We rent welding cells to small fabrication shops and want our own arm for them: a floor-standing six-axis arc welding robot, delivered with its torch and a seam sensor. The operators change every few weeks. They bump the torch, drive axes past their limits and drag hoses through fixtures, and then the unit sits in our yard. We'd build about 800 a year. This is a mid-priced product, so spend money where it saves repairs.

It has to carry 4 kg, centred 100 mm in front of the tool flange, with 1.5 m from the waist axis to the wrist centre. Fixtures stand nearly all round it, and a quarter turn from one to the next should take no more than 1 s. The wire tip should come back to the same spot within 0.1 mm. We weld at 180 A, 60% duty, with 1.2 mm wire. The torch cable mustn't catch on the work, and a mechanic must be able to change it without opening a gear case. If the power drops, every axis stays where it is. Running any axis into its limit mustn't break a casting or a gear. After a year in store without power it should still know its position. IP40, 600 W average draw, and no more than 270 kg complete, because of our lifting gear.

Some things are fixed. Our beds have M20 holes on a 340 by 730 mm rectangle. Our tooling needs six M6 holes and a 6 mm pin hole on a 63 mm circle, round a 40 mm bore. Some customers hang a 10 kg wire feeder on the arm near the elbow, on four M8 holes, 46 by 98 mm. The controllers we own have a size 16 heavy-duty power plug and a 12-pole M23 signal plug, and they feed the motors from a 370 V link.

## Design

**What the reach and the feeder ask of the joints**

The shoulder sets the scale. I put it 160 mm ahead of the waist axis, with 590 mm to the elbow. The wrist centre lies 723 mm forward of the elbow and 200 mm above it, which is 750 mm in a straight line. Together: 160 + 590 + 750 = 1,500 mm.

With estimated link masses, the arm stretched level holds 27 kg at 0.3 m from the shoulder, 30 kg at 0.6 m (elbow and feeder), 12 kg at 1.0 m, 3.5 kg at 1.45 m and the 4 kg payload at 1.64 m. That is 49.7 kg m × 9.81, or about 490 N m. By the same sum, the elbow needs about 120 N m. Wrist bend needs 4 × 9.81 × 0.3 plus 4 for the wrist itself, about 16 N m, and arm roll needs about the same with the wrist bent.

**Keeping the torch cable out of the fixtures**

A cable outside the arm is cheap, but axis 4 turns through 310°. Wrapped round a gear case of 100 mm radius, that takes 540 mm of slack, which would swing through the fixtures. So the cable enters behind the elbow and passes through a 41 mm bore on axis 4. It leaves the root of the upper arm and runs beside a single beam, and its connector goes through the tool flange. A fork with two cheeks would be stiffer in twist but would shut the cable in between them. With one cheek the cable stays within a mechanic's reach.

A rotary connector at the torch lets axis 6 turn without twisting the cable. The sensor's cable has no such joint. It takes axes 5 and 6 in a free length of 580 mm and counts as a wearing part.

**Wrist motors at the root of the arm**

A 150 W motor is 108 mm long. On axis 5 it would more than double the width of a wrist housing that is 61 mm wide. Both wrist motors therefore lie across the root of the upper arm and drive long toothed belts inside the beam. Axis 5 has a 21:15 belt and a 50:1 strain-wave unit, together 70:1. Axis 6 goes on by a shaft through the middle of axis 5, mitre gears, a 10:1 planetary gearbox and an 18:70 gear pair, together 54:1. That is a long chain, but it leaves the flange hollow.

**Motors and reducers, axis by axis**

| Axis | Motor, ratio | Static need, N m | Rated / peak, N m |
|---|---|---|---|
| Waist | 800 W, 132:1 | none on a level floor | 270 / 800 |
| Shoulder | 2 kW, 121:1 | 490 | 600 / 1,400 |
| Elbow | 800 W, 121:1 | 120 | 240 / 600 |
| Arm roll | 200 W, 80:1 | 16 | 36 / 105 |
| Wrist bend | 150 W, 70:1 | 16 | 25 / 56 |
| Tool roll | 150 W, 54:1 | 2, load 50 mm off axis | 10 / 20 |

Axes 1 to 3 get cycloidal reducers, in which many pins share a shock. Those of shoulder and elbow are rated for 600 and 245 N m. A 1.5 kW motor would give the shoulder 490 N m, all of which the stretched arm with its feeder takes just to stand still. The 2 kW motor has the same flange, is 20 mm longer and reaches the reducer's 600 N m, to which its drive is set. At the waist, the motor stands beside the axis and drives a hollow reducer through a 20:80 gear pair, so the harness can rise through a 44 mm tube.

For the quarter turn, the stretched arm has about 65 kg m² round the waist, and the motor and its gears add about 12. At 800 N m it gains 10.4 rad/s² and reaches 130°/s in 0.22 s. The move takes 90/130 + 0.22 = 0.91 s.

**When someone drives it into a stop**

The waist turns ±170°. With about two degrees of overtravel each way, 16° remain, or 35 mm at the stop's radius of 127 mm. The pin takes 20 of that, so a fixed lug could be only 15 mm thick and would have no buffer. Instead the pin tips a 16 mm rocker of wear steel against one of two 40 mm TPU blocks. The rocker can pass to either side, and all three pieces can be replaced once the turning frame is lifted off the base. At shoulder and elbow, the lower arm meets TPU sleeves, 70 mm across, on 32 mm steel pins. Only where the elbow bends down does a lug on its housing meet a rubber pad on the lower arm instead.

**Iron below, aluminium above**

The base is grey iron; the turning frame and lower arm are ductile iron. An aluminium lower arm of the same section would bend about 2.4 times as far, and the mass limit leaves room for iron here. From the elbow outward every kilogram loads the shoulder, so those castings are A356.

At 800 a year, sand casting suits all of them. It asks for draft of 1.2° on most outside walls, cores that can be held at windows and bores, and 3 mm of stock on most machined faces. The lower arm is a cored box with 9 mm walls, and both of its joint faces are cut in one set-up.

Brackets and plates are laser cut, and each tapped one is at least as thick as its largest thread. Shafts, pulleys and most torch pieces are turned. Gears are hobbed and case hardened, then ground in the bore only. That saves flank grinding but costs backlash: 0.10 mm at the waist pair and 0.07 mm at the wrist pair.

**A torch that insulates and comes apart**

A laminate disc and a laminate cap separate the live brass body from the arm, and the body stays 4 mm clear of the aluminium mount. The copper neck has a section of 104 mm², so 180 A gives 1.7 A/mm². Two set screws release a bent neck, and a key sets the new one at the same angle. The mount itself is rigid and doesn't give way in a crash, so the need to survive bumps is missed. It must become a hollow breakaway mount whose switch stops the drives. The connector, a stiff tube from the torch into the wrist, must then be able to tip with it.

**Wiring and memory**

The harness twists lengthwise through the waist, climbs the outside of the lower arm in clamps and enters the elbow. Closed sleeves protect it from spatter. Base, lower arm, elbow and upper arm have earth bonds of 4 mm². A measuring board behind the connector panel reads the resolvers and counts turns on a 2.6 Ah cell while the supply is off.

**Building and servicing it**

Reducer 1 goes under the frame, both go on the base, and the carrier is bolted from below. Motor 1, the shoulder drive and the lower arm follow. The elbow with drives 3 and 4 is built on a bench, then bolted on; upper arm, wrist, belts and harness come next, then the torch, and the covers last. To change the torch cable, a mechanic loosens one set screw, pulls the connector back out of the wrist, slips off its rubber bush and opens the split entry behind the elbow.

**Check against the brief**

- 4 kg at 1.5 m: met. Standing at full stretch takes about 430 N m without the feeder and 490 with it, out of the shoulder's rated 600.
- Quarter turn in 1 s: not shown yet. The sum gives 0.91 s on estimated masses, which leaves 0.09 s for settling, to be tested. If that is too short, the waist must turn faster than 130°/s.
- Fixtures nearly all round: met, the waist turns ±170°.
- Tip within 0.1 mm: missed when the load reverses. With the tip 2.09 m from the waist, that pair gives 0.10/80/33 × 2,090 = 0.08 mm. The wrist pair gives 0.07/35 × 40 = 0.08 mm at the bent torch's tip. Reducer play comes on top. The seam sensor can correct part of it. Finer gears are no cure, as the usual arc minute of reducer play at the waist gives 0.6 mm. Question to the buyer: may every point be approached from the same side? Even then, the 0.1 mm is to be tested.
- 180 A at 60% with 1.2 mm wire: liner and contact tip suit the wire, and the connector is rated for 200 A; heating is to be tested.
- Cable clear of the work: missed. About 490 mm, from the root of the upper arm to the wrist's ring, is in the open, and so is the sensor's cable at the wrist. A removable guard must cover the torch cable along the upper arm, with room for the wrist to bend; that adds width. How far the cable bulges at each wrist angle has to be worked out first. At the wrist both cables move with it and stay in the open.
- Cable change without opening a gear case: to be tested. No gear case is in the way, but the 32 mm connector has to stretch the 19 mm skirt of the rubber hose guide. In the 41 mm bore it also leaves only 9 mm for the sensor's cable and the wrist motors' harness, which is about 12 mm thick. If they can't flatten, the connector must become slimmer.
- Holding without power: met. The brakes give 422 N m at the waist, 968 at the shoulder, 387 at the elbow, 104 at arm roll, 42 at wrist bend and 33 at tool roll. The last three act through belts, so a broken belt would let go. These belts are inspected after every rental and replaced every two years.
- Limits: axes 1 to 3 have buffers, to be tested. Missed on axes 4 and 5, which only software limits; they need buffered stops, sized for full speed. Axis 6 has only a software limit too, but all that it turns lies ahead of the wrist and strikes no casting. Past that limit it can tear the sensor's cable, which needs a coupling at the wrist that pulls apart first.
- Bumps to the torch: missed. The mount is rigid and has to become a breakaway mount.
- One year in store: 2,600 mAh at an estimated 0.14 mA lasts two years; to be tested.
- IP40 and 600 W average: to be tested. IP40 doesn't keep rain out, so each arm needs a rainproof cover for the yard, which isn't drawn yet.
- 270 kg: met at the specified 226 kg (arm 171, plate 53, torch and sensor 2). My link estimates add up to 185 kg for the arm, 240 kg in all, which also passes.
- Bed, tool and feeder interfaces: met, with 22 mm holes at 340 by 730 mm for the bed, six M6 and a 6 mm pin hole on a 63 mm circle round a 40 mm bore, and four M8 at 46 by 98 mm. The sockets are size 16 and 12-pole M23, and the motors are ordered for the 370 V link. Also to be asked of the buyer: do the controllers' contacts and signals match ours, and can their shoulder drive give 8.6 A, or 20 A at peak? Tools with the four-hole pattern of ISO 9409-1-63 need an adapter.
- Price: not costed, which has to be done before release. The planetary gearbox is made to order, so we must stock spares.

The model below doesn't have the stops of axes 4 and 5, the breakaway mount with its connector, the cable guard, the sensor cable's coupling or the rainproof cover yet. Its release waits for them, for the costing and for the buyer's answers.

design.py (build123d, millimetres) builds the pieces and their assembly, and ends with product, the parts list, where each made piece names the folder of its shop programs. Its other words: bodies: what moves as one, the first standing still; joins: how the copies of a body hold; joints: a tree, each at 0 in the pose drawn; couples: gears, screws, belts and cables; order: each copy with the way it comes from, and how far; show: about six seconds of the product at work; stands: false if it is held, hung or bolted down; mounted: what a wall, door or bench holds; yearly: how many are made in a year; spec: the ratings, loads, sizes and flows of such a product; drives: what moves each axis; tools: tool points with their payload; harnesses: wires and cables with their ends, holds and runs, cut to length; tolerances: datums, sizes and fits that matter, by piece. Part 1 of 5:

FILE: design.py
"""Six-axis arc welding robot with a hollow upper arm: 4 kg at 1.5 m, on its mounting plate, with torch and seam sensor.

Each link is drawn at its zero: x forward, y to the robot's left, z up, the origin on its own axis.
"""
import math
from functools import cache
from typing import NamedTuple

from build123d import *


# ---------------------------------------------------------------- Words for sizes

PITCH = {3: 0.5, 4: 0.7, 5: 0.8, 6: 1, 8: 1.25, 10: 1.5, 12: 1.75, 16: 2, 48: 1}
CLEAR = {3: 3.4, 4: 4.5, 5: 5.5, 6: 6.6, 8: 9, 10: 11, 12: 13.5, 16: 18}
LEAD_IN = 0.5
EDGE_BREAK = 0.4  # of the cut edges that a hand meets


def spot(axis, u, v, h):
    return {"X": (h, u, v), "Y": (u, h, v), "Z": (u, v, h)}[axis[-1]]


def sign(way):
    return -1 if way[0] == "-" else 1


def facing(way, at, h, turn=0):
    """A place at height h along an axis, with its z pointing that way and its x turned from u toward v."""
    return Location(Plane(spot(way, *at, h), x_dir=spot(way, *polar(1, turn), 0), z_dir=spot(way, 0, 0, sign(way))))


def polar(r, angle, at=(0, 0)):
    return (at[0] + r * math.cos(math.radians(angle)), at[1] + r * math.sin(math.radians(angle)))


def ring(circle, count, start=0, at=(0, 0)):
    return [polar(circle / 2, start + 360 * k / count, at) for k in range(count)]


def grid(us, vs):
    return [(u, v) for u in us for v in vs]


def swung(points, turn, at):
    """Points or circles, turned about the origin and then shifted."""
    return [(*polar(v, turn + 90, polar(u, turn, at)), *rest) for u, v, *rest in points]


def corners(*points):
    """An outline from its corners (u, v[, radius]), as the circles that round them, anticlockwise."""
    if sum(a[0] * b[1] - a[1] * b[0] for a, b in zip(points, [*points[1:], points[0]])) < 0:
        points = points[::-1]
    circles = []
    for before, (u, v, *r), after in zip([points[-1], *points], points, [*points[1:], points[0]]):
        arrive, leave = math.atan2(v - before[1], u - before[0]), math.atan2(after[1] - v, after[0] - u)
        turn = (leave - arrive + math.pi) % math.tau - math.pi
        r = math.copysign(r[0], turn) if r else 0
        circles.append((*polar(r / math.cos(turn / 2), math.degrees(arrive + turn / 2) + 90, (u, v)), r))
    return circles


def oblong(u0, u1, v0, v1, r=0):
    return corners((u0, v0, r), (u1, v0, r), (u1, v1, r), (u0, v1, r))


def mirrored(*half):
    """An outline that is symmetric about its u axis, from the corners of one half."""
    return corners(*half, *((u, -v, *r) for u, v, *r in half[::-1]))


def disc(d, at=(0, 0)):
    return [(*at, d / 2)]


def slot(a, b, width):
    return [(*a, width / 2), (*b, width / 2)]


def inset(outline, by):
    return [(u, v, r - by) for u, v, r in outline]


class Flat(NamedTuple):
    """A milled face, or with a cutter's diameter a pocket, entered from `way`; top and floor lie along that axis."""
    name: str
    way: str
    outline: list
    top: float
    floor: float
    cutter: float = 0


class Bore(NamedTuple):
    """Round seats and spot faces; a fit is finished to H7 and has a lead-in."""
    name: str
    way: str
    points: list
    top: float
    floor: float
    d: float
    fit: bool = False

    def profile(self):
        r, depth = self.d / 2, abs(self.top - self.floor)
        return [(0, 0), *([(r + LEAD_IN, 0), (r, -LEAD_IN)] if self.fit else [(r, 0)]), (r, -depth), (0, -depth)]


class Holes(NamedTuple):
    """Drilled, tapped or reamed holes; depth is that of the full size."""
    name: str
    way: str
    points: list
    top: float
    depth: float
    d: float
    kind: str = "drill"
    fine: float = 0

    def pitch(self):
        return self.fine or PITCH[self.d]

    def pilot(self):
        """The drill's diameter, and the depth of its full diameter."""
        if self.kind == "tap":
            return round(self.d - self.pitch() + 0.01, 1), self.depth + 3 * self.pitch()
        return (round(self.d - 0.2, 1), self.depth + 1) if self.kind == "ream" else (self.d, self.depth)

    def profile(self):
        d, depth = self.pilot()
        step = [(d / 2, -self.depth), (d / 2, -depth)] if d != self.d else []
        return [(0, 0), (self.d / 2, 0), (self.d / 2, -self.depth), *step, (0, -depth - d / 2 * math.tan(math.radians(20)))]


class Motor(NamedTuple):
    """A servo motor: flange face on z = 0, shaft toward +z, terminal box toward +x."""
    side: float
    length: float
    tail: float
    flange: float
    spigot: float
    spigot_h: float
    circle: float
    screw: int
    shaft: float
    shaft_h: float
    box: tuple  # height, width, and its ends behind the flange face
    watts: int
    torque: float
    brake: float
    grams: int
    seal: tuple = ()  # bore, outside and width of the radial shaft seal, where the shaft ends in grease

    def holes(self, at=(0, 0)):
        return ring(self.circle, 4, 45, at)

    def end_screw(self):
        return 5 if self.shaft > 12 else 3


class Cycloidal(NamedTuple):
    """A two-stage cycloidal reducer: output face on z = 0, motor toward -z."""
    flange: float
    body: float
    case_screws: tuple  # circle, count, thread
    output: float
    output_screws: tuple
    pins: int
    pin_circle: float
    pin: float
    throw: float
    module: float
    sun: int
    planet: int
    crank: float
    hollow: float
    dowel: float  # radius at which the carrier is clocked
    rated: int
    grams: int

    def ratio(self):
        return 1 + self.pins * self.planet // self.sun

    def cranks(self):
        return ring(self.module * (self.sun + self.planet), 2)

    def posts(self):
        return [polar(self.cranks()[0][0] + 2, angle) for angle in (64, 116, 244, 296)]


class StrainWave(NamedTuple):
    """A hollow strain-wave reducer with its crossed rollers and two input bearings: output face on z = 0, input hub toward -z."""
    size: int
    flange: float
    body: float
    case_screws: tuple
    output: float
    output_holes: list
    output_screw: int
    length: float
    hollow: float
    hub: float
    hub_h: float
    front: str  # the wave generator's bearing in the output flange
    front_z: float
    rear: str  # and the one in the case, next to the pulley
    dowel: tuple
    grams: int

    def bearings(self):
        """Name, sizes, and the height of the face toward the pulley."""
        rear = INPUT_BEARINGS[self.rear]
        return (self.front, INPUT_BEARINGS[self.front], self.front_z), (self.rear, rear, 1 - self.length - rear[2])


def band(bore, d, z0, z1):
    """The profile of a plain ring."""
    return [(bore / 2, z0), (d / 2, z0), (d / 2, z1), (bore / 2, z1)]


def bolt_ring(screws, at=(0, 0)):
    circle, count, _ = screws
    return ring(circle, count, 180 / count, at)


# ---------------------------------------------------------------- Sizes

# Axes
SHOULDER = (160, 453)  # axis 2: forward of axis 1, above the foot
LOWER_ARM = 590
ROLL = (0, 200)  # axis 4 above axis 3
UPPER_ARM = 723
WRIST = 200
CENTRE, ELBOW_AXIS, WRIST_AXIS = (0, 0), (0, LOWER_ARM), (UPPER_ARM, 0)
POSE = (23, 32, -11, 0, 64, 0)
RANGES = ((-170, 170), (-90, 150), (-100, 80), (-155, 155), (-90, 135), (-200, 200))

# Castings
DRAFT = 1.2
STOCK = 3

# Motors
MOTOR_100 = Motor(100, 220, 100, 12, 95, 8, 115, 8, 19, 31, (48, 80, 156, 200), 2000, 6.4, 8, 7200, (22, 35, 7))
MOTOR_80 = Motor(80, 168, 66, 10, 70, 8, 90, 6, 16, 31, (20, 50, 95, 127), 800, 2.55, 3.2, 3400, (19, 30, 7))
MOTOR_60 = Motor(60, 112, 60, 7, 50, 2.5, 70, 4, 11, 30, (12, 36, 88, 112), 200, 0.64, 1.3, 1300)
MOTOR_40 = Motor(40, 108, 40, 5, 30, 2.5, 46, 3, 8, 17.5, (12, 30, 88, 108), 150, 0.48, 0.6, 650)

# Reducers
REDUCER_1 = Cycloidal(222, 182, (204, 8, 10), 150, (110, 12, 10), 48, 164, 5, 1.2, 1.5, 42, 28, 24, 54, 66, 490, 12000)
REDUCER_2 = Cycloidal(183, 152, (168, 16, 8), 120, (92, 12, 10), 40, 134, 5, 1.2, 1.5, 12, 36, 24, 24, 32, 600, 8400)
REDUCER_3 = Cycloidal(133, 112, (123, 16, 5), 86, (62, 12, 8), 40, 98, 4, 0.9, 1, 12, 36, 16, 16, 21, 245, 4300)
CASE_FLANGE, CASE_END = (-45, -27), -57  # behind the output face, in all three
DISC_Z, DISC_T = (-33.5, -43), 9
PLANET_Z = (-66, -58)
MOTOR_GAP = 101  # from the output face to the motor's flange on axes 2 and 3
INPUT_BEARINGS = {"6711": (55, 68, 7), "6812": (60, 78, 10), "6802": (15, 24, 5), "6804": (20, 32, 7)}
REDUCER_4 = StrainWave(32, 142, 120, (131, 12, 5), 92, ring(78, 12, 15), 6, 36, 48, 56, 26, "6711", -19, "6812", (0, 39), 3100)
REDUCER_5 = StrainWave(20, 90, 75, (82, 12, 3), 54, ring(42, 10, 54)[:8], 5, 24, 10.5, 17, 20, "6802", -17.5, "6804", (-21, 0), 800)
WAVE_RATIO = 50

# Gears and belts
WAIST_MODULE, WAIST_PINION, CENTRE_GEAR, WAIST_GEAR_W = 2, 20, 80, 18
CENTRE_GEAR_Z, CENTRE_GEAR_BORE, CENTRE_GEAR_KEY = 205, 70, (10, 3.3)
WRIST_MODULE, WRIST_PINION, RING_GEAR, MITRE_GEAR, PLANETARY_RATIO = 1, 18, 70, 20, 10
# Each tooth is thinned by a share of the module, and by what hardening moves, as no machine here grinds flanks: 0.07 of backlash at the wrist, 0.1 at the waist
BACKLASH, HARDENING_PLAY = 0.015, 0.02
BELT_PITCH, BELT_W, BELT_T, PULLEY_W = 5, 9, 1.7, 10
GROOVE_DEPTH, GROOVE_R, GROOVE_TIP_R, GROOVE_TIP_AT = 2.16, 1.6, 0.48, 2.1  # HTD 5M
RIM_H, RIM_T = 2.5, 1  # the pulleys' flanges
ROLL_PULLEYS, WRIST_PULLEYS = (30, 48), (15, 21)
SET_SCREW, DOWEL, CARRIER_DOWEL, FOOT_DOWEL, DOWEL_PLAY = 4, 4, 6, 12, 0.03
DOWEL_SLIP = DOWEL + DOWEL_PLAY
SLIP, WIDE_SLIP, PRESS = 0.02, 0.1, 0.03  # taken off a shaft, off one over 100 across, or added
BEARING_PRESS, BOND_GAP = 0.01, 0.02  # taken off a bearing's seat, or added where retaining compound holds the ring

# Zeros: a gauge pin passes through the lower arm into frame and elbow, and two notches face each other across the other joints
ZERO_PIN, MARK_W, MARK_DEPTH = 5, 4, 3
SHOULDER_ZERO, ELBOW_ZERO = (0, REDUCER_2.case_screws[0] / 2), (0, -REDUCER_3.case_screws[0] / 2)

# Stops and cable clamps
STOP_D, STOP_H, STOP_BORE = 70, 50, 31.5  # the buffers of axes 2 and 3
STOP_PIN, STOP_SPIGOT, STOP_SEAT, STOP_HEAD, STOP_BOSS = 32, 45, 13, (38, 2), 56
PAD_W, PAD_T, PAD_SEAT = 56, 10, 4
CLAMP_W, CLAMP_H, CLAMP_L, CLAMP_SEAT = 50, 36, 30, 24
CLAMP_HOLES = (-16.5, 16.5)  # DIN 3015, group 3
TRUNK_D, BRANCH_D = 22, 17
ENTRY_HOLES, ENTRY_T, ENTRY_D = (-29, 29), 14, 19
SHEET, ROLL_BRACKET_T, PANEL_T, BRACKET_T = 3, 4, 5, 6  # each as thick as its largest thread
PLUG_PITCH = 1  # DIN 908, M10 x 1
BRACKET_HOLES, BRACKET_FOOT, BRACKET_CLAMPS = grid((-14, 14), (42,)), 54, (172, 52)
EARTH_WASHER = (5.3, 10, 0.6)  # DIN 6798 A, for M5
CLIP_W, CLIP_T, CLIP_EYE, CLIP_BORE = 10, 1.5, (10.5, 5.5), 5.4  # DIN 3016, for the sensor's cable


def stop_seats(way, points, face):
    floor = face - sign(way) * STOP_SPIGOT
    return [*(Bore("stop seat", way, [at], face, floor, STOP_PIN, True) for at in points), Holes("stop screws", way, points, floor, 14, 8, "tap")]


def zero_mark(way, face, inner, outer, angle=90, at=CENTRE):
    """A notch across the rim of a face, between two radii."""
    return Flat("zero mark", way, slot(polar(inner + MARK_W / 2, angle, at), polar(outer, angle, at), MARK_W), face, face - sign(way) * MARK_DEPTH, 3)


def dowel_slot(way, at, centre, face, depth, d):
    """It points at the spigot or pin that locates the piece, so its own dowel only clocks it."""
    angle = math.degrees(math.atan2(at[1] - centre[1], at[0] - centre[0]))
    return Flat("dowel slot", way, slot(*ring(2, 2, angle, at), d + DOWEL_PLAY), face, face - sign(way) * depth, 5 * d // 6)


def earth_points(way, points, face):
    return [Bore("earth faces", way, points, face + sign(way) * STOCK, face, 16), Holes("earth screws", way, points, face, 10, 5, "tap")]


# Mounting plate
PLATE, PLATE_T = oblong(-215, 205, -430, 380, 8), 20
PLATE_HOLES = grid((-175, 165), (-390, 340))

# Base
BASE_PARTING = 12
FOOT, FOOT_T, FOOT_SEAT = oblong(-180, 180, -180, 180, 30), 22, 20
FOOT_HOLES = grid((-150, 150), (-150, 150))
FOOT_DOWELS = [(110, 160), (-110, -160)]  # blind from below
DRUM_D, DRUM_BORE, BASE_H = 326, 302, 172
LABEL_PAD = oblong(120, 167, -52, 52, 8)
BASE_WINDOW = corners((-66, 23), (2, 23), (2, 92, 12), (-66, 92, 12))
DRUM_HOLE = Holes("hole above the window", "+Y", [(-8, 144)], DRUM_D / 2, 15, 8)
BOX_BACK, BOX_H, BOX_WALL = -335, 162, 7
BOX = mirrored((BOX_BACK - 6, 165, 12), (-178, 165, 14), (-178, 125, 6), (-80, 125, 12))
BOX_FLOOR = BASE_PARTING + BOX_WALL
BOX_MOUTH = oblong(-135, 135, 34, 140, 10)
PANEL, PANEL_HOLES = oblong(-152, 152, 19, 154, 6), grid((-143, -48, 48, 143), (27, 147))
LID, LID_SEAT, LID_T = oblong(-325, -190, -135, 75, 20), 164, 2
LID_HOLES = grid((-318, -197), (-115, -30, 55))
BOX_PAD = (-240, 118)
BASE_CLAMP = -216
BASE_EARTHS, EARTH_FACE = grid((-228,), (-98, -76, -54)), 30  # under the box lid
WAIST_FACE, WEB_UNDER = 129, 111  # reducer 1 stands on a web across the drum
BULKHEAD_D, GROMMET_D, GROMMET_AT = DRUM_D - 6, 44, (0, 45)  # the drum's wall shuts the connector box
FACE_SEAL_D, FACE_SEAL_FLOOR = 92, WAIST_FACE - 1.6  # keeps the grease from the carrier's screw holes
TUBE_SEAT, TUBE_D, TUBE_BORE = 50, 48, 44
WAIST_DRAIN = (0, 37)  # under the ports in the carrier of reducer 1, reached through the window
# The pin under the frame tips a rocker against one of two blocks of polyurethane, 60 Shore D
WAIST_STOP_R, WAIST_STOP_PIN, WAIST_STOP_DEPTH = 127, (20, 50), 30
WAIST_STOP_PRESS = 0.02  # taken off the seat, in which the pin hangs by its fit alone
ROCKER_T, ROCKER_W, ROCKER_NOSE, ROCKER_FOOT, ROCKER_SHOULDER, ROCKER_H = 16, 34, 26, 81, 50, 90
BLOCK_D, BLOCK_L, BLOCK_PEG, POCKET_W, POCKET_FLOOR = 34, 40, (12, 7), 36, 100
BLOCK_AXIS, POCKET_TOP = POCKET_FLOOR + BLOCK_D / 2, POCKET_FLOOR + BLOCK_D
ROCKER_BOSS = mirrored((-102, 68, 6), (-139, 68), (-153, 38))
KEEPER_HOLES = grid((-120,), (-58, 58))
BASE_CUTS = [
    Flat("foot", "-Z", inset(FOOT, -2), -STOCK, 0),
    Bore("seat of the carrier screws", "-Z", [CENTRE], WEB_UNDER - STOCK, WEB_UNDER, 132),
    Holes("cable clamp", "-Z", grid((BASE_CLAMP,), CLAMP_HOLES), BASE_PARTING, BOX_WALL + 2, 6, "tap"),
    Flat("rim", "+Z", disc(DRUM_D), BASE_H + STOCK, BASE_H),
    Flat("lid face", "+Z", inset(LID, -1), LID_SEAT + STOCK, LID_SEAT),
    Bore("reducer boss", "+Z", [CENTRE], WAIST_FACE + 2 + STOCK, WAIST_FACE + 2, 170),
    Bore("reducer seat", "+Z", [CENTRE], WAIST_FACE + 2, WAIST_FACE, REDUCER_1.output, True),
    Bore("O-ring seat", "+Z", [CENTRE], WAIST_FACE, FACE_SEAL_FLOOR, FACE_SEAL_D),
    Bore("tube seat", "+Z", [CENTRE], FACE_SEAL_FLOOR, WEB_UNDER - 1, TUBE_SEAT, True),
    Bore("bolt seats", "+Z", FOOT_HOLES, FOOT_T, FOOT_SEAT, 34),
    Holes("foot bolts", "-Z", FOOT_HOLES, 0, FOOT_T + 1, CLEAR[16]),
    Holes("foot dowel", "-Z", FOOT_DOWELS[:1], 0, 12, FOOT_DOWEL + DOWEL_PLAY, "ream"),
    dowel_slot("-Z", *FOOT_DOWELS[::-1], 0, 12, FOOT_DOWEL),
    Holes("drain", "-Z", [WAIST_DRAIN], WEB_UNDER, 19, 10, "tap", PLUG_PITCH),
    dowel_slot("+Z", (0, -REDUCER_1.dowel), CENTRE, WAIST_FACE, 7, CARRIER_DOWEL),
    Holes("keeper screws", "+Z", KEEPER_HOLES, POCKET_TOP, 12, 6, "tap"),
    *earth_points("+Z", BASE_EARTHS, EARTH_FACE),
    zero_mark("+Z", BASE_H, 154, DRUM_D / 2, 270),
    Holes("carrier screws", "+Z", bolt_ring(REDUCER_1.output_screws), WAIST_FACE, 19, CLEAR[10]),
    Holes("lid screws", "+Z", LID_HOLES, LID_SEAT, 11, 5, "tap"),
    Holes("buffer pad", "+Z", [BOX_PAD], BOX_H, BOX_WALL + 2, 6, "tap"),
    Flat("panel seat", "-X", oblong(-156, 156, 0, BASE_H + 2, 11), BOX_BACK - 6, BOX_BACK, 20),
    Holes("panel screws", "-X", PANEL_HOLES, BOX_BACK, 11, 5, "tap"),
]

# Connector panel and measuring board
POWER_SOCKET, SIGNAL_SOCKET, EARTH_SCREW, BATTERY = (72, 62), (112, 118), (80, 118), (36, 114)
POWER_HOLES, SIGNAL_HOLES = grid((-51.5, 51.5), (-16, 16)), ring(28, 4, 45)  # heavy-duty size 16 B; M23
PE_CONTACT, PE_TERMINAL = 39, 18  # from the middle of the power socket, and behind its flange
BOARD_AT, BOARD_W, BOARD_H, BOARD_T, STANDOFF_H = (-64, 87), 128, 96, 1.6, 10
BOARD_HOLES = grid((-59, 0, 59), (-43, 43))
SERIAL_NETS, RESOLVER_PLUGS = ("+24V", "GND", "RX+", "RX-", "TX-", "TX+"), {"J3": (1, 2), "J4": (3, 4), "J5": (5, 6)}
CELL_D, CELL_L, STRAP_T, STRAP_W, STRAP_HOLES = 17, 54, 1, 16, (-18, 18)

# Turning frame
FRAME_R, FRAME_FOOT, DECK, GEAR_ROOF = 160, 174, 238, 226
FRAME_RIGHT, FRAME_LEFT, COLUMN_LEFT = -53, 34, 62
CASE_SEAT = -MOTOR_GAP - CASE_FLANGE[0]  # where reducers 2 and 3 bear on frame and elbow
STOP_FACE = -74
UPRIGHT = [(*SHOULDER, 102), (66, 368, 24), (62, 200, 14), (142, 200, 14), (232, 302, 30)]
COLUMN = corners((74, 188, 10), (143, 188, 10), (260, 290, 28), (260, 432, 10), (74, 432, 10))
COLUMN_PLAN = corners((50, -10), (270, -10), (270, 36), (222, COLUMN_LEFT, 24), (50, COLUMN_LEFT))
COLUMN_ROOM = corners((84, 250, 8), (196, 250, 8), (249, 298, 16), (249, 402, 4), (84, 402, 4))
FRAME_WINDOW = oblong(-28, 32, 303, 397, 7)
FRAME_RIB, FRAME_RIB_T = corners((146, 194), (192, 202, 5), (192, 250), (146, 250)), 12
DECK_PLAN = corners((146, 0), (142, 170), (-170, 170), (-170, -170), (62, -170), (124, -70, 60))
DECK_POCKET = [(120, FRAME_FOOT - 7), (144, FRAME_FOOT - 7), (141, 224, 8), (121, 224, 8)]  # it leaves rim, skirt and roof equally thick
EYE, EYE_D, EYE_T = (108, 554), 22, 20
MOTOR_WELL_D = 168
WAIST_MOTOR_WAY = 84
WAIST_MOTOR = polar(WAIST_MODULE * (WAIST_PINION + CENTRE_GEAR) / 2, WAIST_MOTOR_WAY)
SHOULDER_STOPS = [polar(166, 259, SHOULDER), polar(150, 226, SHOULDER)]
STOP_WEB = slot(SHOULDER_STOPS[0], (SHOULDER_STOPS[0][0], DECK), STOP_BOSS - 4)  # inside the column the front stop's boss runs down to the deck, which feeds it
CLAMP_STANDOFF = 25
BRACKETS = [(polar(BRACKET_T + CLAMP_STANDOFF + CLAMP_H / 2, 240), 150), ((40, -161), 0)]  # above the tube, and under the shoulder
DECK_HOLES = [hole for at, turn in BRACKETS for hole in swung(BRACKET_HOLES, turn, at)]
WAIST_FILL, WAIST_SAMPLE, SAMPLE_FACE = (-62, 22), (-52, 200), 160
WAIST_LEVEL, LEVEL_FACE = (10, 228), -154  # its bore overflows just above the centre gear's teeth, and leaves air under the roof
SHOULDER_PLUGS = ring(126, 2, 90, SHOULDER)
TUBE_SEAL, SEAL_FACE, BEARING_6812 = (TUBE_D, 65, 8), DECK + 8, INPUT_BEARINGS["6812"]
FRAME_CUTS = [
    Flat("underside", "-Z", disc(2 * FRAME_R + 4), FRAME_FOOT - 7, FRAME_FOOT),
    Bore("seat of reducer 1", "-Z", [CENTRE], FRAME_FOOT, FRAME_FOOT + 13, REDUCER_1.body, True),
    Bore("bearing of the centre gear", "-Z", [CENTRE], GEAR_ROOF, GEAR_ROOF + BEARING_6812[2], BEARING_6812[1] - 2 * BEARING_PRESS, True),
    Bore("bearing shoulder", "-Z", [CENTRE], GEAR_ROOF + BEARING_6812[2], DECK, 71),
    Bore("seal seat", "-Z", [CENTRE], DECK, SEAL_FACE, TUBE_SEAL[1], True),
    Bore("seat of the stop pin", "-Z", [(WAIST_STOP_R, 0)], FRAME_FOOT, FRAME_FOOT + WAIST_STOP_DEPTH, WAIST_STOP_PIN[0] - WAIST_STOP_PRESS, True),
    Holes("reducer 1", "-Z", bolt_ring(REDUCER_1.case_screws), FRAME_FOOT, 20, 10, "tap"),
    zero_mark("-Z", FRAME_FOOT, 154, FRAME_R + 2, 270),
    Bore("face of motor 1", "+Z", [WAIST_MOTOR], DECK + 6, DECK, 108),
    Bore("spigot of motor 1", "+Z", [WAIST_MOTOR], DECK, GEAR_ROOF - 1, MOTOR_80.spigot, True),
    *(Flat("bracket seat", "+Z", swung(oblong(-36, 36, -BRACKET_T, BRACKET_FOOT + 2, 11), turn, at), DECK + 6, DECK, 20) for at, turn in BRACKETS),
    Bore("fill plug seat", "+Z", [WAIST_FILL], DECK + 6, DECK, 22),
    Holes("motor 1", "+Z", MOTOR_80.holes(WAIST_MOTOR), DECK, 14, 6, "tap"),
    Holes("brackets", "+Z", DECK_HOLES, DECK, 11, 6, "tap"),
    Holes("fill plug", "+Z", [WAIST_FILL], DECK, 15, 10, "tap", PLUG_PITCH),
    Bore("face of reducer 2", "-Y", [SHOULDER], CASE_SEAT - STOCK, CASE_SEAT, 192),
    Bore("seat of reducer 2", "-Y", [SHOULDER], CASE_SEAT, CASE_SEAT + 13, REDUCER_2.body, True),
    *(Bore("stop face", "-Y", [at], STOP_FACE - STOCK, STOP_FACE, STOP_BOSS) for at in SHOULDER_STOPS),
    Holes("zero pin", "-Y", swung([SHOULDER_ZERO], 0, SHOULDER), CASE_SEAT, 10, ZERO_PIN, "ream"),
    Holes("reducer 2", "-Y", bolt_ring(REDUCER_2.case_screws, SHOULDER), CASE_SEAT, 19, 8, "tap"),
    *stop_seats("-Y", SHOULDER_STOPS, STOP_FACE),
    Bore("level plug seat", "-Y", [WAIST_LEVEL], -FRAME_R, LEVEL_FACE, 16),
    Holes("level plug", "-Y", [WAIST_LEVEL], LEVEL_FACE, 84, 9),
    Holes("level plug", "-Y", [WAIST_LEVEL], LEVEL_FACE, 11, 10, "tap", PLUG_PITCH),
    Bore("face of motor 2", "+Y", [SHOULDER], STOCK, 0, 148),
    Bore("spigot of motor 2", "+Y", [SHOULDER], 0, -10, MOTOR_100.spigot, True),
    Bore("sampling plug seat", "+Y", [WAIST_SAMPLE], SAMPLE_FACE + STOCK, SAMPLE_FACE, 34),
    Holes("motor 2", "+Y", MOTOR_100.holes(SHOULDER), 0, 16, 8, "tap"),
    Holes("shoulder plugs", "+Y", SHOULDER_PLUGS, 0, 29, 9),
    Holes("shoulder plugs", "+Y", SHOULDER_PLUGS, 0, 11, 10, "tap", PLUG_PITCH),
    Holes("sampling plug", "+Y", [WAIST_SAMPLE], SAMPLE_FACE, 94, 9),
    Holes("sampling plug", "+Y", [WAIST_SAMPLE], SAMPLE_FACE, 11, 10, "tap", PLUG_PITCH),
]

# Lower arm. Rows: z, half width, outer face, inner face
ARM_PARTING, ARM_WALL, ARM_CHAMFER = -115, 9, 16
ARM_ROWS = [(0, 67, -149, -80), (120, 67, -149, -80), (240, 62, -147, -80), (360, 55, -144, -79), (480, 49, -141, -77), (LOWER_ARM, 46, -139, -75)]
ARM_ROOM = [(165, 65, -148, -80), (275, 60, -146, -80), (385, 54, -143, -79), (495, 48, -140, -77)]
SHOULDER_HUB, ELBOW_HUB = (141, -153), (99, -143)  # diameter, outer face
HUB_FACE, HUB_WEB = 2 - MOTOR_GAP, -20 - MOTOR_GAP
ARM_WINDOWS = [slot((0, z - 18), (0, z + 18), 44) for z in (235, 405)]
ARM_PAD, ARM_PAD_FACE = (-112, 437), 54
ARM_LEDGE, LEDGE_FACE = oblong(-56, 56, 122, 146), -76
ARM_EARS = (48, 69, 88, 152)  # at the ledge's ends; they meet the shoulder's buffers along their whole length
ZERO_HOLES = [SHOULDER_ZERO, *swung([ELBOW_ZERO], 0, ELBOW_AXIS)]
ARM_CLAMPS, CLAMP_FACE = [(-22, 200), (-16, 330)], -153
ARM_EARTHS = grid((24,), (240, 260, 280))
RAIL_AT, RAIL_FACE, RAIL_LEAN, RAIL_L, RAIL_HOLES = (4, 450), -164, 10, 160, grid((0,), (-14, 14))
RAIL_SCREWS = [polar(v, 90 - RAIL_LEAN, RAIL_AT) for _, v in RAIL_HOLES]
LOWER_ARM_CUTS = [
    Bore("shoulder face", "+Y", [CENTRE], HUB_FACE + STOCK, HUB_FACE, SHOULDER_HUB[0] + 3),
    Bore("elbow face", "+Y", [ELBOW_AXIS], HUB_FACE + STOCK, HUB_FACE, ELBOW_HUB[0] + 3),
    Bore("shoulder pilot", "+Y", [CENTRE], HUB_FACE, -MOTOR_GAP, REDUCER_2.output, True),
    Bore("elbow pilot", "+Y", [ELBOW_AXIS], HUB_FACE, -MOTOR_GAP, REDUCER_3.output, True),
    Holes("shoulder screws", "+Y", bolt_ring(REDUCER_2.output_screws), -MOTOR_GAP, 24, CLEAR[10]),
    Holes("elbow screws", "+Y", bolt_ring(REDUCER_3.output_screws, ELBOW_AXIS), -MOTOR_GAP, 24, CLEAR[8]),
    *(dowel_slot("+Y", polar(c.dowel, 90, axis), axis, -MOTOR_GAP, 7, CARRIER_DOWEL) for c, axis in ((REDUCER_2, CENTRE), (REDUCER_3, ELBOW_AXIS))),
    Holes("zero pins", "+Y", ZERO_HOLES, HUB_FACE, 20, ZERO_PIN, "ream"),
    Bore("shoulder screw seat", "-Y", [CENTRE], HUB_WEB - 2 * STOCK, HUB_WEB, 115),  # both run out in the drafted wall, and leave no step
    Bore("elbow screw seat", "-Y", [ELBOW_AXIS], HUB_WEB - 2 * STOCK, HUB_WEB, 80),
    Flat("clamp faces", "-Y", slot(*ARM_CLAMPS, 68), CLAMP_FACE - STOCK, CLAMP_FACE),
    Flat("earth face", "-Y", slot(*ARM_EARTHS[::2], 16), CLAMP_FACE - STOCK, CLAMP_FACE),
    Flat("rail face", "-Y", disc(64, RAIL_AT), RAIL_FACE - STOCK, RAIL_FACE),
    Holes("clamps", "-Y", [(x + u, z) for x, z in ARM_CLAMPS for u in CLAMP_HOLES], CLAMP_FACE, 12, 6, "tap"),
    Holes("rail", "-Y", RAIL_SCREWS, RAIL_FACE, 12, 6, "tap"),
    Holes("way for the gauge", "-Y", ZERO_HOLES, CLAMP_FACE, 36, 8),
    Holes("earth screws", "-Y", ARM_EARTHS, CLAMP_FACE, 10, 5, "tap"),
    Flat("pad face", "+X", oblong(-150, -74, ARM_PAD[1] - 34, ARM_PAD[1] + 34, 11), ARM_PAD_FACE + STOCK, ARM_PAD_FACE, 20),
    Holes("buffer pad", "+X", [ARM_PAD], ARM_PAD_FACE, 14, 6, "tap"),
]

# Elbow housing, its cover and the gear case of axis 4
ELBOW = [(0, 0, 73), (106, 62, 28), (106, 118, 28), (72, 148, 28), (-34, 146, 28)]
ELBOW_RIGHT, ELBOW_LEFT, ELBOW_WALL, ELBOW_RIM = -53, 88, 9, 13
ELBOW_LUG = [(62, 112, 140, 47, 72), (0, 96, 151, 42, 94), (-50, 97, 150, 43, 92), (-104, 123, 149, 44, 68)]  # y, back, front, bottom, top
ELBOW_BOSS, ELBOW_BOSS_END = oblong(126, 144, 98, 120, 6), 82
ELBOW_STOP, ELBOW_ENTRY = polar(120, 124), (12, 128)
FEEDER_FACE, FEEDER_RIBS, FEEDER_HOLES = -82, (46, 144), (20, 66)  # two ribs with four M8 for a wire feeder of 10 kg
CASE_R, CASE_BACK, CASE_FACE, LID_FACE, LID_SCREW_SEAT = 100, 46, 140, 178, 154
CASE_HOLES, CASE_DOWELS = ring(176, 10, 0, ROLL), [polar(88, angle, ROLL) for angle in (18, 162)]
LID_ROOM = (146, 163)  # diameter, floor
ROLL_FACE = CASE_FACE + REDUCER_4.length / 2  # output face of reducer 4
ROLL_SEAT = ROLL_FACE - REDUCER_4.length
ROLL_BELT = ROLL_SEAT - REDUCER_4.hub_h
ROLL_MOTOR, ROLL_MOTOR_FACE, ROLL_PAD = (66, 104), 76, 22
ROLL_SLOTS = grid((-31,), (-40, 40))  # from the motor's flange
ROLL_PADS = [(ROLL_MOTOR_FACE + u, ROLL_MOTOR[1] + v) for u, v in ROLL_SLOTS]
SHAFT_D, SHAFT_TUBE, SHAFT_BORE, SHAFT_PILOT = 100, 46, 41, 48
SHAFT_SEAL = (SHAFT_D, 120, 10)
SHAFT_DOWEL = REDUCER_4.dowel  # clocks reducer 4, hollow shaft and upper arm
ELBOW_PLUGS = ring(96, 2)
ELBOW_EARTH, ELBOW_EARTH_FACE, ELBOW_EARTH_LUG = (88, 32), 70, disc(42, (97, 25))  # on a lug under the cover
COVER_TUB = [(-28, -28, 20), (30, -28, 20), (104, 62, 17), (104, 116, 17), (70, 144, 18), (-30, 143, 18)]
COVER_TOP, CAP_TOP, COVER_WALL, COVER_FLANGE = 136, 186, 4, 7
CAP = corners((-41, -29, 8), (-29, -41, 8), (31, -41, 8), (43, -29, 8), (43, 46, 8), (31, 58, 8), (-29, 58, 8), (-41, 46, 8))
COVER_BOSS = (74, 92)
COVER_HOLES = [polar(ELBOW[k][2] - ELBOW_RIM / 2, angle, ELBOW[k][:2]) for k, angle in ((0, 180), (0, 280), (1, -20), (2, 0), (3, 80), (4, 135))]
ELBOW_CUTS = [
    Flat("cover face", "+Y", inset(ELBOW, -1.5), ELBOW_LEFT + 14, ELBOW_LEFT, 20),
    Bore("face of motor 3", "+Y", [CENTRE], STOCK, 0, 112),
    Bore("spigot of motor 3", "+Y", [CENTRE], 0, -10, MOTOR_80.spigot, True),
    Bore("pads of motor 4", "+Y", ROLL_PADS, ROLL_PAD + STOCK, ROLL_PAD, 24),
    Holes("motor 3", "+Y", MOTOR_80.holes(), 0, 12, 6, "tap"),
    Holes("plugs", "+Y", ELBOW_PLUGS, 0, 29, 9),
    Holes("plugs", "+Y", ELBOW_PLUGS, 0, 11, 10, "tap", PLUG_PITCH),
    Holes("motor bracket", "+Y", ROLL_PADS, ROLL_PAD, 11, 5, "tap"),
    *earth_points("+Y", [ELBOW_EARTH], ELBOW_EARTH_FACE),
    Holes("cover screws", "+Y", COVER_HOLES, ELBOW_LEFT, 12, 5, "tap"),
    Bore("face of reducer 3", "-Y", [CENTRE], CASE_SEAT - STOCK, CASE_SEAT, 139),
    Bore("seat of reducer 3", "-Y", [CENTRE], CASE_SEAT, CASE_SEAT + 13, REDUCER_3.body, True),
    Bore("stop face", "-Y", [ELBOW_STOP], STOP_FACE - STOCK, STOP_FACE, STOP_BOSS),
    Bore("cable entry face", "-Y", [ELBOW_ENTRY], CASE_SEAT - STOCK, CASE_SEAT, 80),
    Holes("reducer 3", "-Y", bolt_ring(REDUCER_3.case_screws), CASE_SEAT, 14, 5, "tap"),
    Holes("zero pin", "-Y", [ELBOW_ZERO], CASE_SEAT, 10, ZERO_PIN, "ream"),
    *stop_seats("-Y", [ELBOW_STOP], STOP_FACE),
    Holes("cable entry", "-Y", [(ELBOW_ENTRY[0] + u, ELBOW_ENTRY[1]) for u in ENTRY_HOLES], CASE_SEAT, 14, 5, "tap"),
    Bore("lid face", "+X", [ROLL], CASE_FACE + 6, CASE_FACE, 2 * CASE_R + 4),
    Bore("seat of reducer 4", "+X", [ROLL], CASE_FACE, ROLL_SEAT, REDUCER_4.flange, True),
    Holes("reducer 4", "+X", bolt_ring(REDUCER_4.case_screws, ROLL), ROLL_SEAT, 14, 5, "tap"),
    Holes("lid screws", "+X", CASE_HOLES, CASE_FACE, 13, 6, "tap"),
    Holes("lid dowels", "+X", CASE_DOWELS, CASE_FACE, 6, DOWEL, "ream"),
    Flat("hose entry face", "-X", oblong(-56, 56, ROLL[1] - 23.4, ROLL[1] + 52, 11), CASE_BACK - 5, CASE_BACK, 20),
    Holes("hose entry", "-X", grid(ENTRY_HOLES, (ROLL[1],)), CASE_BACK, 12, 5, "tap"),
    *(Flat("feeder rib", "-X", oblong(-12, 94, z - 14, z + 14, 11), FEEDER_FACE - STOCK, FEEDER_FACE, 20) for z in FEEDER_RIBS),
    Holes("feeder screws", "-X", grid(FEEDER_HOLES, FEEDER_RIBS), FEEDER_FACE, 14, 8, "tap"),
]
ELBOW_COVER_CUTS = [
    Flat("joint face", "-Y", inset(ELBOW, -1), ELBOW_LEFT - STOCK, ELBOW_LEFT),
    Holes("screws", "-Y", COVER_HOLES, ELBOW_LEFT, COVER_FLANGE + 1, CLEAR[5]),
]
CASE_LID_CUTS = [
    Flat("joint face", "-X", disc(2 * CASE_R + 2, ROLL), CASE_FACE - STOCK, CASE_FACE),
    Holes("screws", "-X", CASE_HOLES, CASE_FACE, 30, CLEAR[6]),
    Holes("dowels", "-X", CASE_DOWELS, CASE_FACE, 7, DOWEL_SLIP, "ream"),
    Bore("front", "+X", [ROLL], LID_FACE + STOCK, LID_FACE, 164),
    Bore("seal seat", "+X", [ROLL], LID_FACE, LID_FACE - SHAFT_SEAL[2], SHAFT_SEAL[1], True),
    Bore("screw scallops", "+X", [polar(92, 36 * k, ROLL) for k in range(10)], LID_FACE, LID_SCREW_SEAT, 23),
    zero_mark("+X", LID_FACE, 68, 82, at=ROLL),
]

# Upper arm and its side cover
ROOT_BACK, ROOT_FRONT, ROOT_WALL, ARM_END, END_WALL = 182, 340, 16, 600, 14
ROOT_H, BEAM_H, END_H = 72, 54, 57  # half heights
ROOT_RIGHT, BEAM_RIGHT, ARM_SEAM, ARM_LEFT, BELT_ROOM = -66, 48, 104, 123, (89, 116)
ARM_SIDE = mirrored((ROOT_BACK - 40, ROOT_H, 20), (338, ROOT_H, 40), (395, BEAM_H, 80), (ARM_END + 40, BEAM_H, 20))
ARM_COVER = mirrored((ROOT_BACK, ROOT_H, 12), (338, ROOT_H, 40), (395, BEAM_H, 80), (ARM_END + 30, BEAM_H, 12))
TROUGH = mirrored((ROOT_BACK + ROOT_WALL, 62, 6), (322, 62, 6), (328, 55, 6), (398, 48, 40), (ARM_END - END_WALL, 48, 3))
BELT_GATE = oblong(ARM_END - 30, ARM_END + 30, -11, 32)
SIDE_FIELD = corners((372, 4, 8), (ARM_END - 8, -2, 4), (ARM_END - 8, 80, 4), (352, 80, 4))
SIDE_STEP = corners((196, 12, 4), (322, 10, 4), (322, -34, 12), (196, -40, 12))
SIDE_BOSS = (284, 10)
SIDE_NOTCH, NOTCH_FLOOR = oblong(544, 583, 37, 70, 6), 113
SIDE_HOLES = grid((191,), (-52, 52)) + grid((335,), (-62, 62)) + grid((500,), (-45, 45)) + [(592, -22)]
SIDE_SEAT = ARM_SEAM + 12
ROOT_HOLES, GUIDE_D, GUIDE_FACE = ring(60, 12), 72, ROOT_FRONT - 5
END_INNER, END_OUTER, END_DOWELS = grid((55,), (-42, 42)), grid((96,), (-40, 40)), [(75, -47), (72, 47)]
WRIST_MOTORS, SHELVES, SHELF_STEP = [(285, 40), (230, 40)], (83, 96), 254  # motors 5 and 6, each under its own belt
TIE_BAR = (31, -31)
PLATE_SLOTS = grid((-13, 13), (-32,))
# The leads of motors 5 and 6 are plugged into the harness at a plate under the cover
PLUG_ROW, PLUG_SEAT, PLUG_PLATE_T, PLUG_LUG = -46, 70, 2, 18
PLUG_PLATE, PLUG_PLATE_HOLES = oblong(202, 319, PLUG_ROW - 13, PLUG_ROW + 13, 6), grid((209, 312), (PLUG_ROW,))
WRIST_PLUGS = {name: (226 + 23 * n, PLUG_ROW) for n, name in enumerate(("resolver 6", "motor 6", "motor 5", "resolver 5"))}
SMALL_PLUGS = {"motor": ("Micro-Fit 2x3", 7.5, 10.5), "resolver": ("DF11 2x6", 5.5, 14.5)}  # and the panel's opening for each
ROOT_EARTH, ROOT_EARTH_FACE = (343, -26), BELT_ROOM[0] + 5
BEAM_CLIP = Holes("cable clip", "-Y", [(540, 0)], BEAM_RIGHT, 10, 4, "tap")
UPPER_ARM_CUTS = [
    Flat("cover face", "+Y", oblong(ROOT_BACK - 8, ARM_END + 8, -ROOT_H - 1, ROOT_H + 1), ARM_SEAM + STOCK, ARM_SEAM),
    Flat("shelf of motor 6", "+Y", oblong(200, SHELF_STEP + 8, -8, 27, 7), SHELVES[1] + STOCK, SHELVES[1], 12),
    Flat("shelf of motor 5", "+Y", oblong(SHELF_STEP + 2, 320, -8, 27, 7), SHELVES[0] + STOCK, SHELVES[0], 12),
    Flat("seat of the plug plate", "+Y", inset(PLUG_PLATE, -1.5), PLUG_SEAT + STOCK, PLUG_SEAT, 12),
    Holes("plug plate", "+Y", PLUG_PLATE_HOLES, PLUG_SEAT, 12, 5, "tap"),
    *earth_points("+Y", [ROOT_EARTH], ROOT_EARTH_FACE),
    Holes("cover screws", "+Y", SIDE_HOLES, ARM_SEAM, 10, 4, "tap"),
    *(Holes("motor plate", "+Y", swung(PLATE_SLOTS, 0, at), shelf, 14, 5, "tap") for at, shelf in zip(WRIST_MOTORS, SHELVES)),
    Flat("root face", "-X", oblong(ROOT_RIGHT - 1, ARM_SEAM + 1, -ROOT_H - 1, ROOT_H + 1), ROOT_BACK - 6, ROOT_BACK),
    Bore("pilot", "-X", [CENTRE], ROOT_BACK, ROOT_BACK + ROOT_WALL + 1, SHAFT_PILOT, True),
    Holes("root screws", "-X", ROOT_HOLES, ROOT_BACK, ROOT_WALL + 1, CLEAR[6]),
    Holes("shaft dowel", "-X", [SHAFT_DOWEL], ROOT_BACK, 6, DOWEL, "ream"),
    zero_mark("-X", ROOT_BACK, 62, ROOT_H + 2),
    Flat("wrist face", "+X", oblong(BEAM_RIGHT - 4, ARM_SEAM + 1, -END_H - 1, END_H + 1), ARM_END + 4, ARM_END),
    Holes("inner screws", "+X", END_INNER, ARM_END, 14, 6, "tap"),
    Holes("outer screws", "+X", END_OUTER, ARM_END, END_WALL + 1, CLEAR[6]),
    Holes("wrist dowels", "+X", END_DOWELS, ARM_END, 6, DOWEL, "ream"),
]
ARM_COVER_CUTS = [
    Flat("joint face", "-Y", oblong(ROOT_BACK - 1, ARM_END + 1, -ROOT_H - 1, ROOT_H + 1), ARM_SEAM - STOCK, ARM_SEAM),
    Holes("screws", "-Y", SIDE_HOLES, ARM_SEAM, 20, CLEAR[4]),
    Bore("screw seats", "+Y", SIDE_HOLES, ARM_LEFT + 3, SIDE_SEAT, 8.5),
]

# Wrist housing
WRIST_R, DRUM_RIGHT, DRUM_LEFT, DRUM_PARTING = 54, 61, 122, 76
BEND_FACE = 58  # output face of reducer 5
BEND_SEAT = BEND_FACE + REDUCER_5.length
BELTS = (90, 103)  # where the pulleys of axes 5 and 6 begin
WRIST_COVER_D, WRIST_COVER_SEAT, WRIST_COVER_T, DOME_D, DOME_H = 98, 118, 6, 58, 11
WRIST_COVER_HOLES = ring(86, 5, -5)
SIGHT_HOLES = [(636, 2), (662, 5)]  # to the belts, shut by button screws
WRIST_RELIEF = oblong(642, 674, -68, -49, 7)  # clears the gearbox of axis 6 when the wrist is fully bent
WRIST_HOUSING_CUTS = [
    Bore("drum face", "-Y", [WRIST_AXIS], DRUM_RIGHT - STOCK, DRUM_RIGHT, 2 * WRIST_R + 2),
    Bore("seat of reducer 5", "-Y", [WRIST_AXIS], DRUM_RIGHT, BEND_SEAT, REDUCER_5.flange, True),
    Holes("reducer 5", "-Y", bolt_ring(REDUCER_5.case_screws, WRIST_AXIS), BEND_SEAT, 9, 3, "tap"),
    zero_mark("-Y", DRUM_RIGHT, 48, WRIST_R + 2, at=WRIST_AXIS),
    Bore("cover seat", "+Y", [WRIST_AXIS], DRUM_LEFT, WRIST_COVER_SEAT, WRIST_COVER_D, True),
    Holes("cover screws", "+Y", [(UPPER_ARM + u, v) for u, v in WRIST_COVER_HOLES], WRIST_COVER_SEAT, 9, 4, "tap"),
    Holes("sight holes", "+Y", SIGHT_HOLES, DRUM_LEFT, 8, 5, "tap"),
    Flat("arm face", "-X", oblong(BEAM_RIGHT - 4, DRUM_LEFT + 3, -END_H - 1, END_H + 1), ARM_END - 4, ARM_END),
    Holes("inner screws", "-X", END_INNER, ARM_END, END_WALL + 1, CLEAR[6]),
    Holes("outer screws", "-X", END_OUTER, ARM_END, 13, 6, "tap"),
    Holes("arm dowel", "-X", END_DOWELS[:1], ARM_END, 7, DOWEL_SLIP, "ream"),
    dowel_slot("-X", *END_DOWELS[::-1], ARM_END, 5, DOWEL),
    Flat("screw seats", "-Y", oblong(ARM_END + END_WALL, ARM_END + 34, -68, 68, 7), BEAM_RIGHT - 4, DRUM_RIGHT, 12),
    Flat("relief for the wrist", "-Y", WRIST_RELIEF, DRUM_RIGHT - STOCK, DRUM_RIGHT + 5, 12),
]

# Wrist body, flange housing and tool flange
HUB_R, CHEEK_H, CHEEK = 52, 30, (29, 60)
RING_R, RING_BORE, RING_BACK, RING_FACE, NOSE_PLATE, NOSE_FACE = 44, 42, 108, 150, 160, 188
NOSE, RING_ROUND = [(0, 0, RING_R), (52, -22, 8), (52, 22, 8)], 7
NOSE_HOLES, NOSE_DOWELS = grid((31,), (-31.5, 31.5)) + grid((53,), (-20, 20)), grid((37,), (-26.5, 26.5))
DRIVE_LINE = (WRIST_MODULE * (WRIST_PINION + RING_GEAR) / 2, 0)  # the shaft in the cheek
GEAR_FLOOR, RING_GEAR_X, RING_GEAR_W = 133, 138, 10
PLANETARY_D, PLANETARY_L, PLANETARY_FACE = 32, 42, 131
BARREL_R, BARREL_TAPER = PLANETARY_D / 2 + 3.5, (68, 86)  # the cheek swells round the gearbox
NOSE_JOINT = inset([*NOSE[:2], (*DRIVE_LINE, BARREL_R), NOSE[2]], -1)
PLANETARY_EARS, EAR_W, EAR_T = grid((0,), (-20.5, 20.5)), 8, 3

MITRE_H, MITRE_SET, MITRE_KEY, WRIST_SHAFT, HUB_CAP = 19, 15, 14, 8, (26, 4)
MITRE_SHIM = (8.1, 10.5, 1)  # between each mitre gear and its bearing; the packs set the mesh to 0.05 to 0.09 of backlash
HUB_SEAT, HUB_WASHER = BEND_FACE - 20, (5.3, 10, 1)
BEARING_688, BEARING_608, BEARING_71810 = (8, 16, 5), (8, 22, 7), (50, 65, 7)
NOSE_BEARINGS, NOSE_SEAL = (153, 170), (54, 65, 5)
# The retainer's spigot clamps the outer rings against the housing's shoulder; its flange stays clear of the housing at every size
NOSE_SEAM, RETAINER_GAP, RETAINER_D, RETAINER_SEAT, RETAINER_HOLES = 180, 0.5, 86, 184.5, ring(76, 6, 30)
NOSE_FLUTES, FLUTE_D = grid((32,), (-32.5, 32.5)) + grid((54,), (-21, 21)), 12
TAIL_SEAL, TAIL_SEAL_X, LOCK_NUT = (45, 52, 4), 126, (48, 56, 6)
GREASE_PLUG, GREASE_FACE = (142, 0), 1 - RING_R
FLANGE_D, FLANGE_T, FLANGE_BORE = 80, 11, 40
FLANGE_HOLES, FLANGE_DOWEL = ring(63, 6), (0, 31.5)  # circle, bore and pin of ISO 9409-1-63, with six screws for its four
WRIST_BODY_CUTS = [
    Bore("hub face", "+Y", [CENTRE], CHEEK[1] + 5, CHEEK[1], 2 * HUB_R + 8),
    Bore("hub pilot", "+Y", [CENTRE], CHEEK[1], BEND_FACE, REDUCER_5.output, True),
    Holes("hub screws", "+Y", REDUCER_5.output_holes, BEND_FACE, 34, CLEAR[REDUCER_5.output_screw]),
    Holes("hub dowel", "+Y", [REDUCER_5.dowel], BEND_FACE, 6, DOWEL, "ream"),
    zero_mark("+Y", CHEEK[1], 46, HUB_R + 2),
    Bore("cap face", "-Y", [CENTRE], CHEEK[0] - 4, CHEEK[0], 62),
    Bore("gear room", "-Y", [CENTRE], CHEEK[0], BEND_FACE + 1, HUB_CAP[0], True),
    Bore("screw seats", "-Y", REDUCER_5.output_holes, CHEEK[0], HUB_SEAT, HUB_WASHER[1] + 0.5),
    Bore("grease plug seat", "-Y", [GREASE_PLUG], -RING_R, GREASE_FACE, 10),
    Holes("grease plug", "-Y", [GREASE_PLUG], GREASE_FACE, 8, 5, "tap"),
    Flat("ring face", "+X", NOSE_JOINT, RING_FACE + 5, RING_FACE),
    Bore("ring gear room", "+X", [CENTRE], RING_FACE, GEAR_FLOOR, 74),
    Flat("room for the gearbox's ears", "+X", slot(*swung(PLANETARY_EARS, 0, DRIVE_LINE), EAR_W + 1), RING_FACE, PLANETARY_FACE - EAR_T, 8),
    Bore("lock nut room", "+X", [CENTRE], GEAR_FLOOR, TAIL_SEAL_X + TAIL_SEAL[2], LOCK_NUT[1] + 4),
    Bore("seal seat", "+X", [CENTRE], TAIL_SEAL_X + TAIL_SEAL[2], TAIL_SEAL_X, TAIL_SEAL[1], True),
    Bore("flange relief", "+X", [CENTRE], TAIL_SEAL_X, TAIL_SEAL_X - 2, TAIL_SEAL[0] + 2),
    Bore("hose passage", "+X", [CENTRE], TAIL_SEAL_X - 2, RING_BACK - 1, RING_BORE),
    Holes("shaft tunnel", "+X", [DRIVE_LINE], RING_FACE, RING_FACE - 6, BEARING_608[1], "ream"),
    Bore("planetary seat", "+X", [DRIVE_LINE], RING_FACE, PLANETARY_FACE - PLANETARY_L - 1, PLANETARY_D, True),
    Holes("gearbox screws", "+X", swung(PLANETARY_EARS, 0, DRIVE_LINE), PLANETARY_FACE - EAR_T, 10.5, 4, "tap"),
    Holes("housing screws", "+X", NOSE_HOLES, RING_FACE, 11.5, 4, "tap"),
    Holes("dowels", "+X", NOSE_DOWELS, RING_FACE, 7, DOWEL, "ream"),
]
FLANGE_HOUSING_CUTS = [
    Flat("joint face", "-X", NOSE_JOINT, RING_FACE - STOCK, RING_FACE),
    Holes("screws", "-X", NOSE_HOLES, RING_FACE, 13, CLEAR[4]),
    Holes("dowels", "-X", NOSE_DOWELS, RING_FACE, 6, DOWEL_SLIP, "ream"),
    Bore("pinion bearing", "-X", [DRIVE_LINE], RING_FACE, RING_FACE + BEARING_688[2], BEARING_688[1] - BEARING_PRESS, True),
    Bore("its relief", "-X", [DRIVE_LINE], RING_FACE + BEARING_688[2], RING_FACE + BEARING_688[2] + 1, 14),
    Flat("front", "+X", disc(2 * RING_R), NOSE_SEAM + STOCK, NOSE_SEAM),
    Bore("bearing seat", "+X", [CENTRE], NOSE_SEAM, NOSE_BEARINGS[0], BEARING_71810[1] - BEARING_PRESS, True),
    Bore("shoulder", "+X", [CENTRE], NOSE_BEARINGS[0], RING_FACE - 1, 61),
    Bore("screw flutes", "+X", NOSE_FLUTES, NOSE_SEAM, NOSE_PLATE, FLUTE_D),
    Holes("retainer screws", "+X", RETAINER_HOLES, NOSE_SEAM, 7, 3, "tap"),
    zero_mark("+X", NOSE_SEAM, 37, RING_R + 2, 0),
]

# Torch and seam sensor, from the flange face
INSULATOR_D, INSULATOR_T, MOUNT_D, MOUNT_H = 92, 13, 88, 41
INSULATOR_SEAT, TORCH_WASHER = 5, (6.4, 12, 1.6)
CAP_H, CAP_NECK, CAP_SEAT = 82, 50, 19
TORCH_HOLES = ring(72, 3, 30)
TORCH_DOWELS, MOUNT_BORE = [polar(37, angle) for angle in (210, 330)], 60
JACKET_D, NECK_START, NECK_STRAIGHT, NECK_R, NECK_BEND, NECK_END = 16, 80, 230, 70, 35, 16
# The neck is keyed and seated in a brass body, which the cap carries 4 mm clear of the mount
NECK_D, NECK_WALL, NECK_SEAT, NECK_KEY, NECK_SCREWS, NECK_SEAL = 14, 3, 34, 5, (15, 27), 11
BODY_D, BODY_FLANGE, BODY_FLANGE_T, BODY_HOLES, BODY_DOWEL = 32, 52, 8, ring(43, 3, 90), (0, -21.5)
LINER_D, LINER_BORE, LINER_MOUTH, LINER_END = 4, 1.6, 3.6, 22
NOZZLE_D, NOZZLE_L, NOZZLE_LAP, NECK_THREAD = 21, 44, 12, 13
NOZZLE_THREAD = 12
# The torch cable ends in a rotary connector. Its pin is plugged into the body, sealed by an O-ring and held by a set screw in a flat;
# its sleeve reaches back through the flange to a bush in the wrist, so axis 6 turns the pin alone and leaves the cable untwisted
PIN_L, PIN_SCREW, PIN_SEAL, PIN_COLLAR, PIN_JOURNAL, PIN_BORE = 25, 14, 21.5, 4, 36, 6  # from the body's back face
PIN_FACE = WRIST + INSULATOR_T + MOUNT_H - BODY_FLANGE_T
SWIVEL_D, SWIVEL_COLLAR, SWIVEL_END, SWIVEL_CUP = 26, 32, PIN_FACE - RING_BACK, (19, 10)
BUSH_X, BUSH_L = 111, 12
COLLAR_D, COLLAR_H, COLLAR_AT = 88, 24, 112
SENSOR_FRONT, SENSOR_H, POST_H = 52, 72, 26
SENSOR, SENSOR_LID = oblong(-20, 28, 14, SENSOR_FRONT, 4), oblong(-14, 22, 18, 60, 4.5)
SENSOR_HOLES, SENSOR_SOCKET = [(-8, 35), (16, 32)], (36, 12)


# ---------------------------------------------------------------- Modelling helpers


def plane(axis, h):
    """The sketch plane across an axis at height h: (y, z) across X, (x, z) across Y, (x, y) across Z."""
    return {"X": Plane.YZ.offset(h), "Y": Plane.XZ.offset(-h), "Z": Plane.XY.offset(h)}[axis[-1]]


def tangents(circles):
    """The straight runs from each circle to the next: start, end, and the angle of their outward normal."""
    runs = []
    for (u0, v0, r0), (u1, v1, r1) in zip(circles, [*circles[1:], circles[0]]):
        out = math.atan2(v1 - v0, u1 - u0) - math.acos((r0 - r1) / math.hypot(u1 - u0, v1 - v0))
        runs.append((polar(r0, math.degrees(out), (u0, v0)), polar(r1, math.degrees(out), (u1, v1)), out))
    return runs


def contour(axis, h, circles):
    """A sketch drawn anticlockwise round circles (u, v, r) like a belt; a negative r is a hollow corner."""
    runs = tangents(circles)
    with BuildSketch(plane(axis, h)) as sketch:
        with BuildLine():
            for (u, v, r), (_, arrive, before), (leave, end, after) in zip(circles, [runs[-1], *runs], runs):
                if r:
                    turn = (after - before) % math.tau - math.tau * (r < 0)
                    ThreePointArc(arrive, polar(r, math.degrees(before + turn / 2), (u, v)), leave)
                Line(leave, end)
        make_face()
    return sketch.sketch


def shape(axis, h, outline):
    if len(outline) > 1:
        return contour(axis, h, outline)
    with BuildSketch(plane(axis, h)) as sketch:
        with Locations(outline[0][:2]):
            Circle(outline[0][2])
    return sketch.sketch


def pad(axis, outline, h0, h1, taper=0, edge=0, mode=Mode.ADD):
    """Extrudes an outline from h0 to h1, with draft, and rounds its far edge."""
    way = Vector(spot(axis, 0, 0, h1 - h0)).normalized()
    with BuildPart() as feature:
        extrude(shape(axis, h0, outline), abs(h1 - h0), dir=way)
        if taper:
            draft(feature.faces().sort_by(Axis((0, 0, 0), way))[1:-1], Plane(spot(axis, 0, 0, h0), z_dir=way), taper)
        if edge:
            fillet(feature.faces().sort_by(Axis((0, 0, 0), way))[-1].edges(), edge)
    add(feature.part, mode=mode)


def revolved(profile):
    with BuildPart() as feature:
        revolve(contour("Y", 0, corners(*profile)), Axis.Z)
    return feature.part


def turned(profile, axis="Z", at=(0, 0), mode=Mode.ADD):
    """Revolves a profile of (radius, height[, corner radius]) about an axis."""
    add(facing("+" + axis, at, 0) * revolved(profile), mode=mode)


def lofted(axis, sections, mode=Mode.ADD):
    loft([contour(axis, h, outline) for h, outline in sections], mode=mode)


def machine(cuts):
    """Takes a table of faces, pockets, bores and holes off the piece."""
    for cut in cuts:
        if isinstance(cut, Flat):
            pad(cut.way, cut.outline, cut.floor, cut.top, mode=Mode.SUBTRACT)
    cutters = [(cut, revolved(cut.profile())) for cut in cuts if not isinstance(cut, Flat)]
    if cutters:
        add([facing(cut.way, at, cut.top) * cutter for cut, cutter in cutters for at in cut.points], mode=Mode.SUBTRACT)


def roof(axis, h, rise, span, mode=Mode.INTERSECT):
    """Trims to two faces across an axis that peak on the parting y = 0 at heights h, and fall off with the draft."""
    fall = span * math.tan(math.radians(rise))
    points = [(0, h[0]), (span, h[0] + fall), (span, h[1] - fall), (0, h[1]), (-span, h[1] - fall), (-span, h[0] + fall)]
    if axis == "Z":
        pad("X", corners(*points), -400, 400, mode=mode)
    else:
        pad("Z", corners(*((v, u) for u, v in points)), -400, 400, mode=mode)


def blend(radius, where=lambda point: True):
    """Rounds the creases that the last feature left."""
    fillet([edge for edge in edges(Select.NEW) if where(edge.center())], radius)
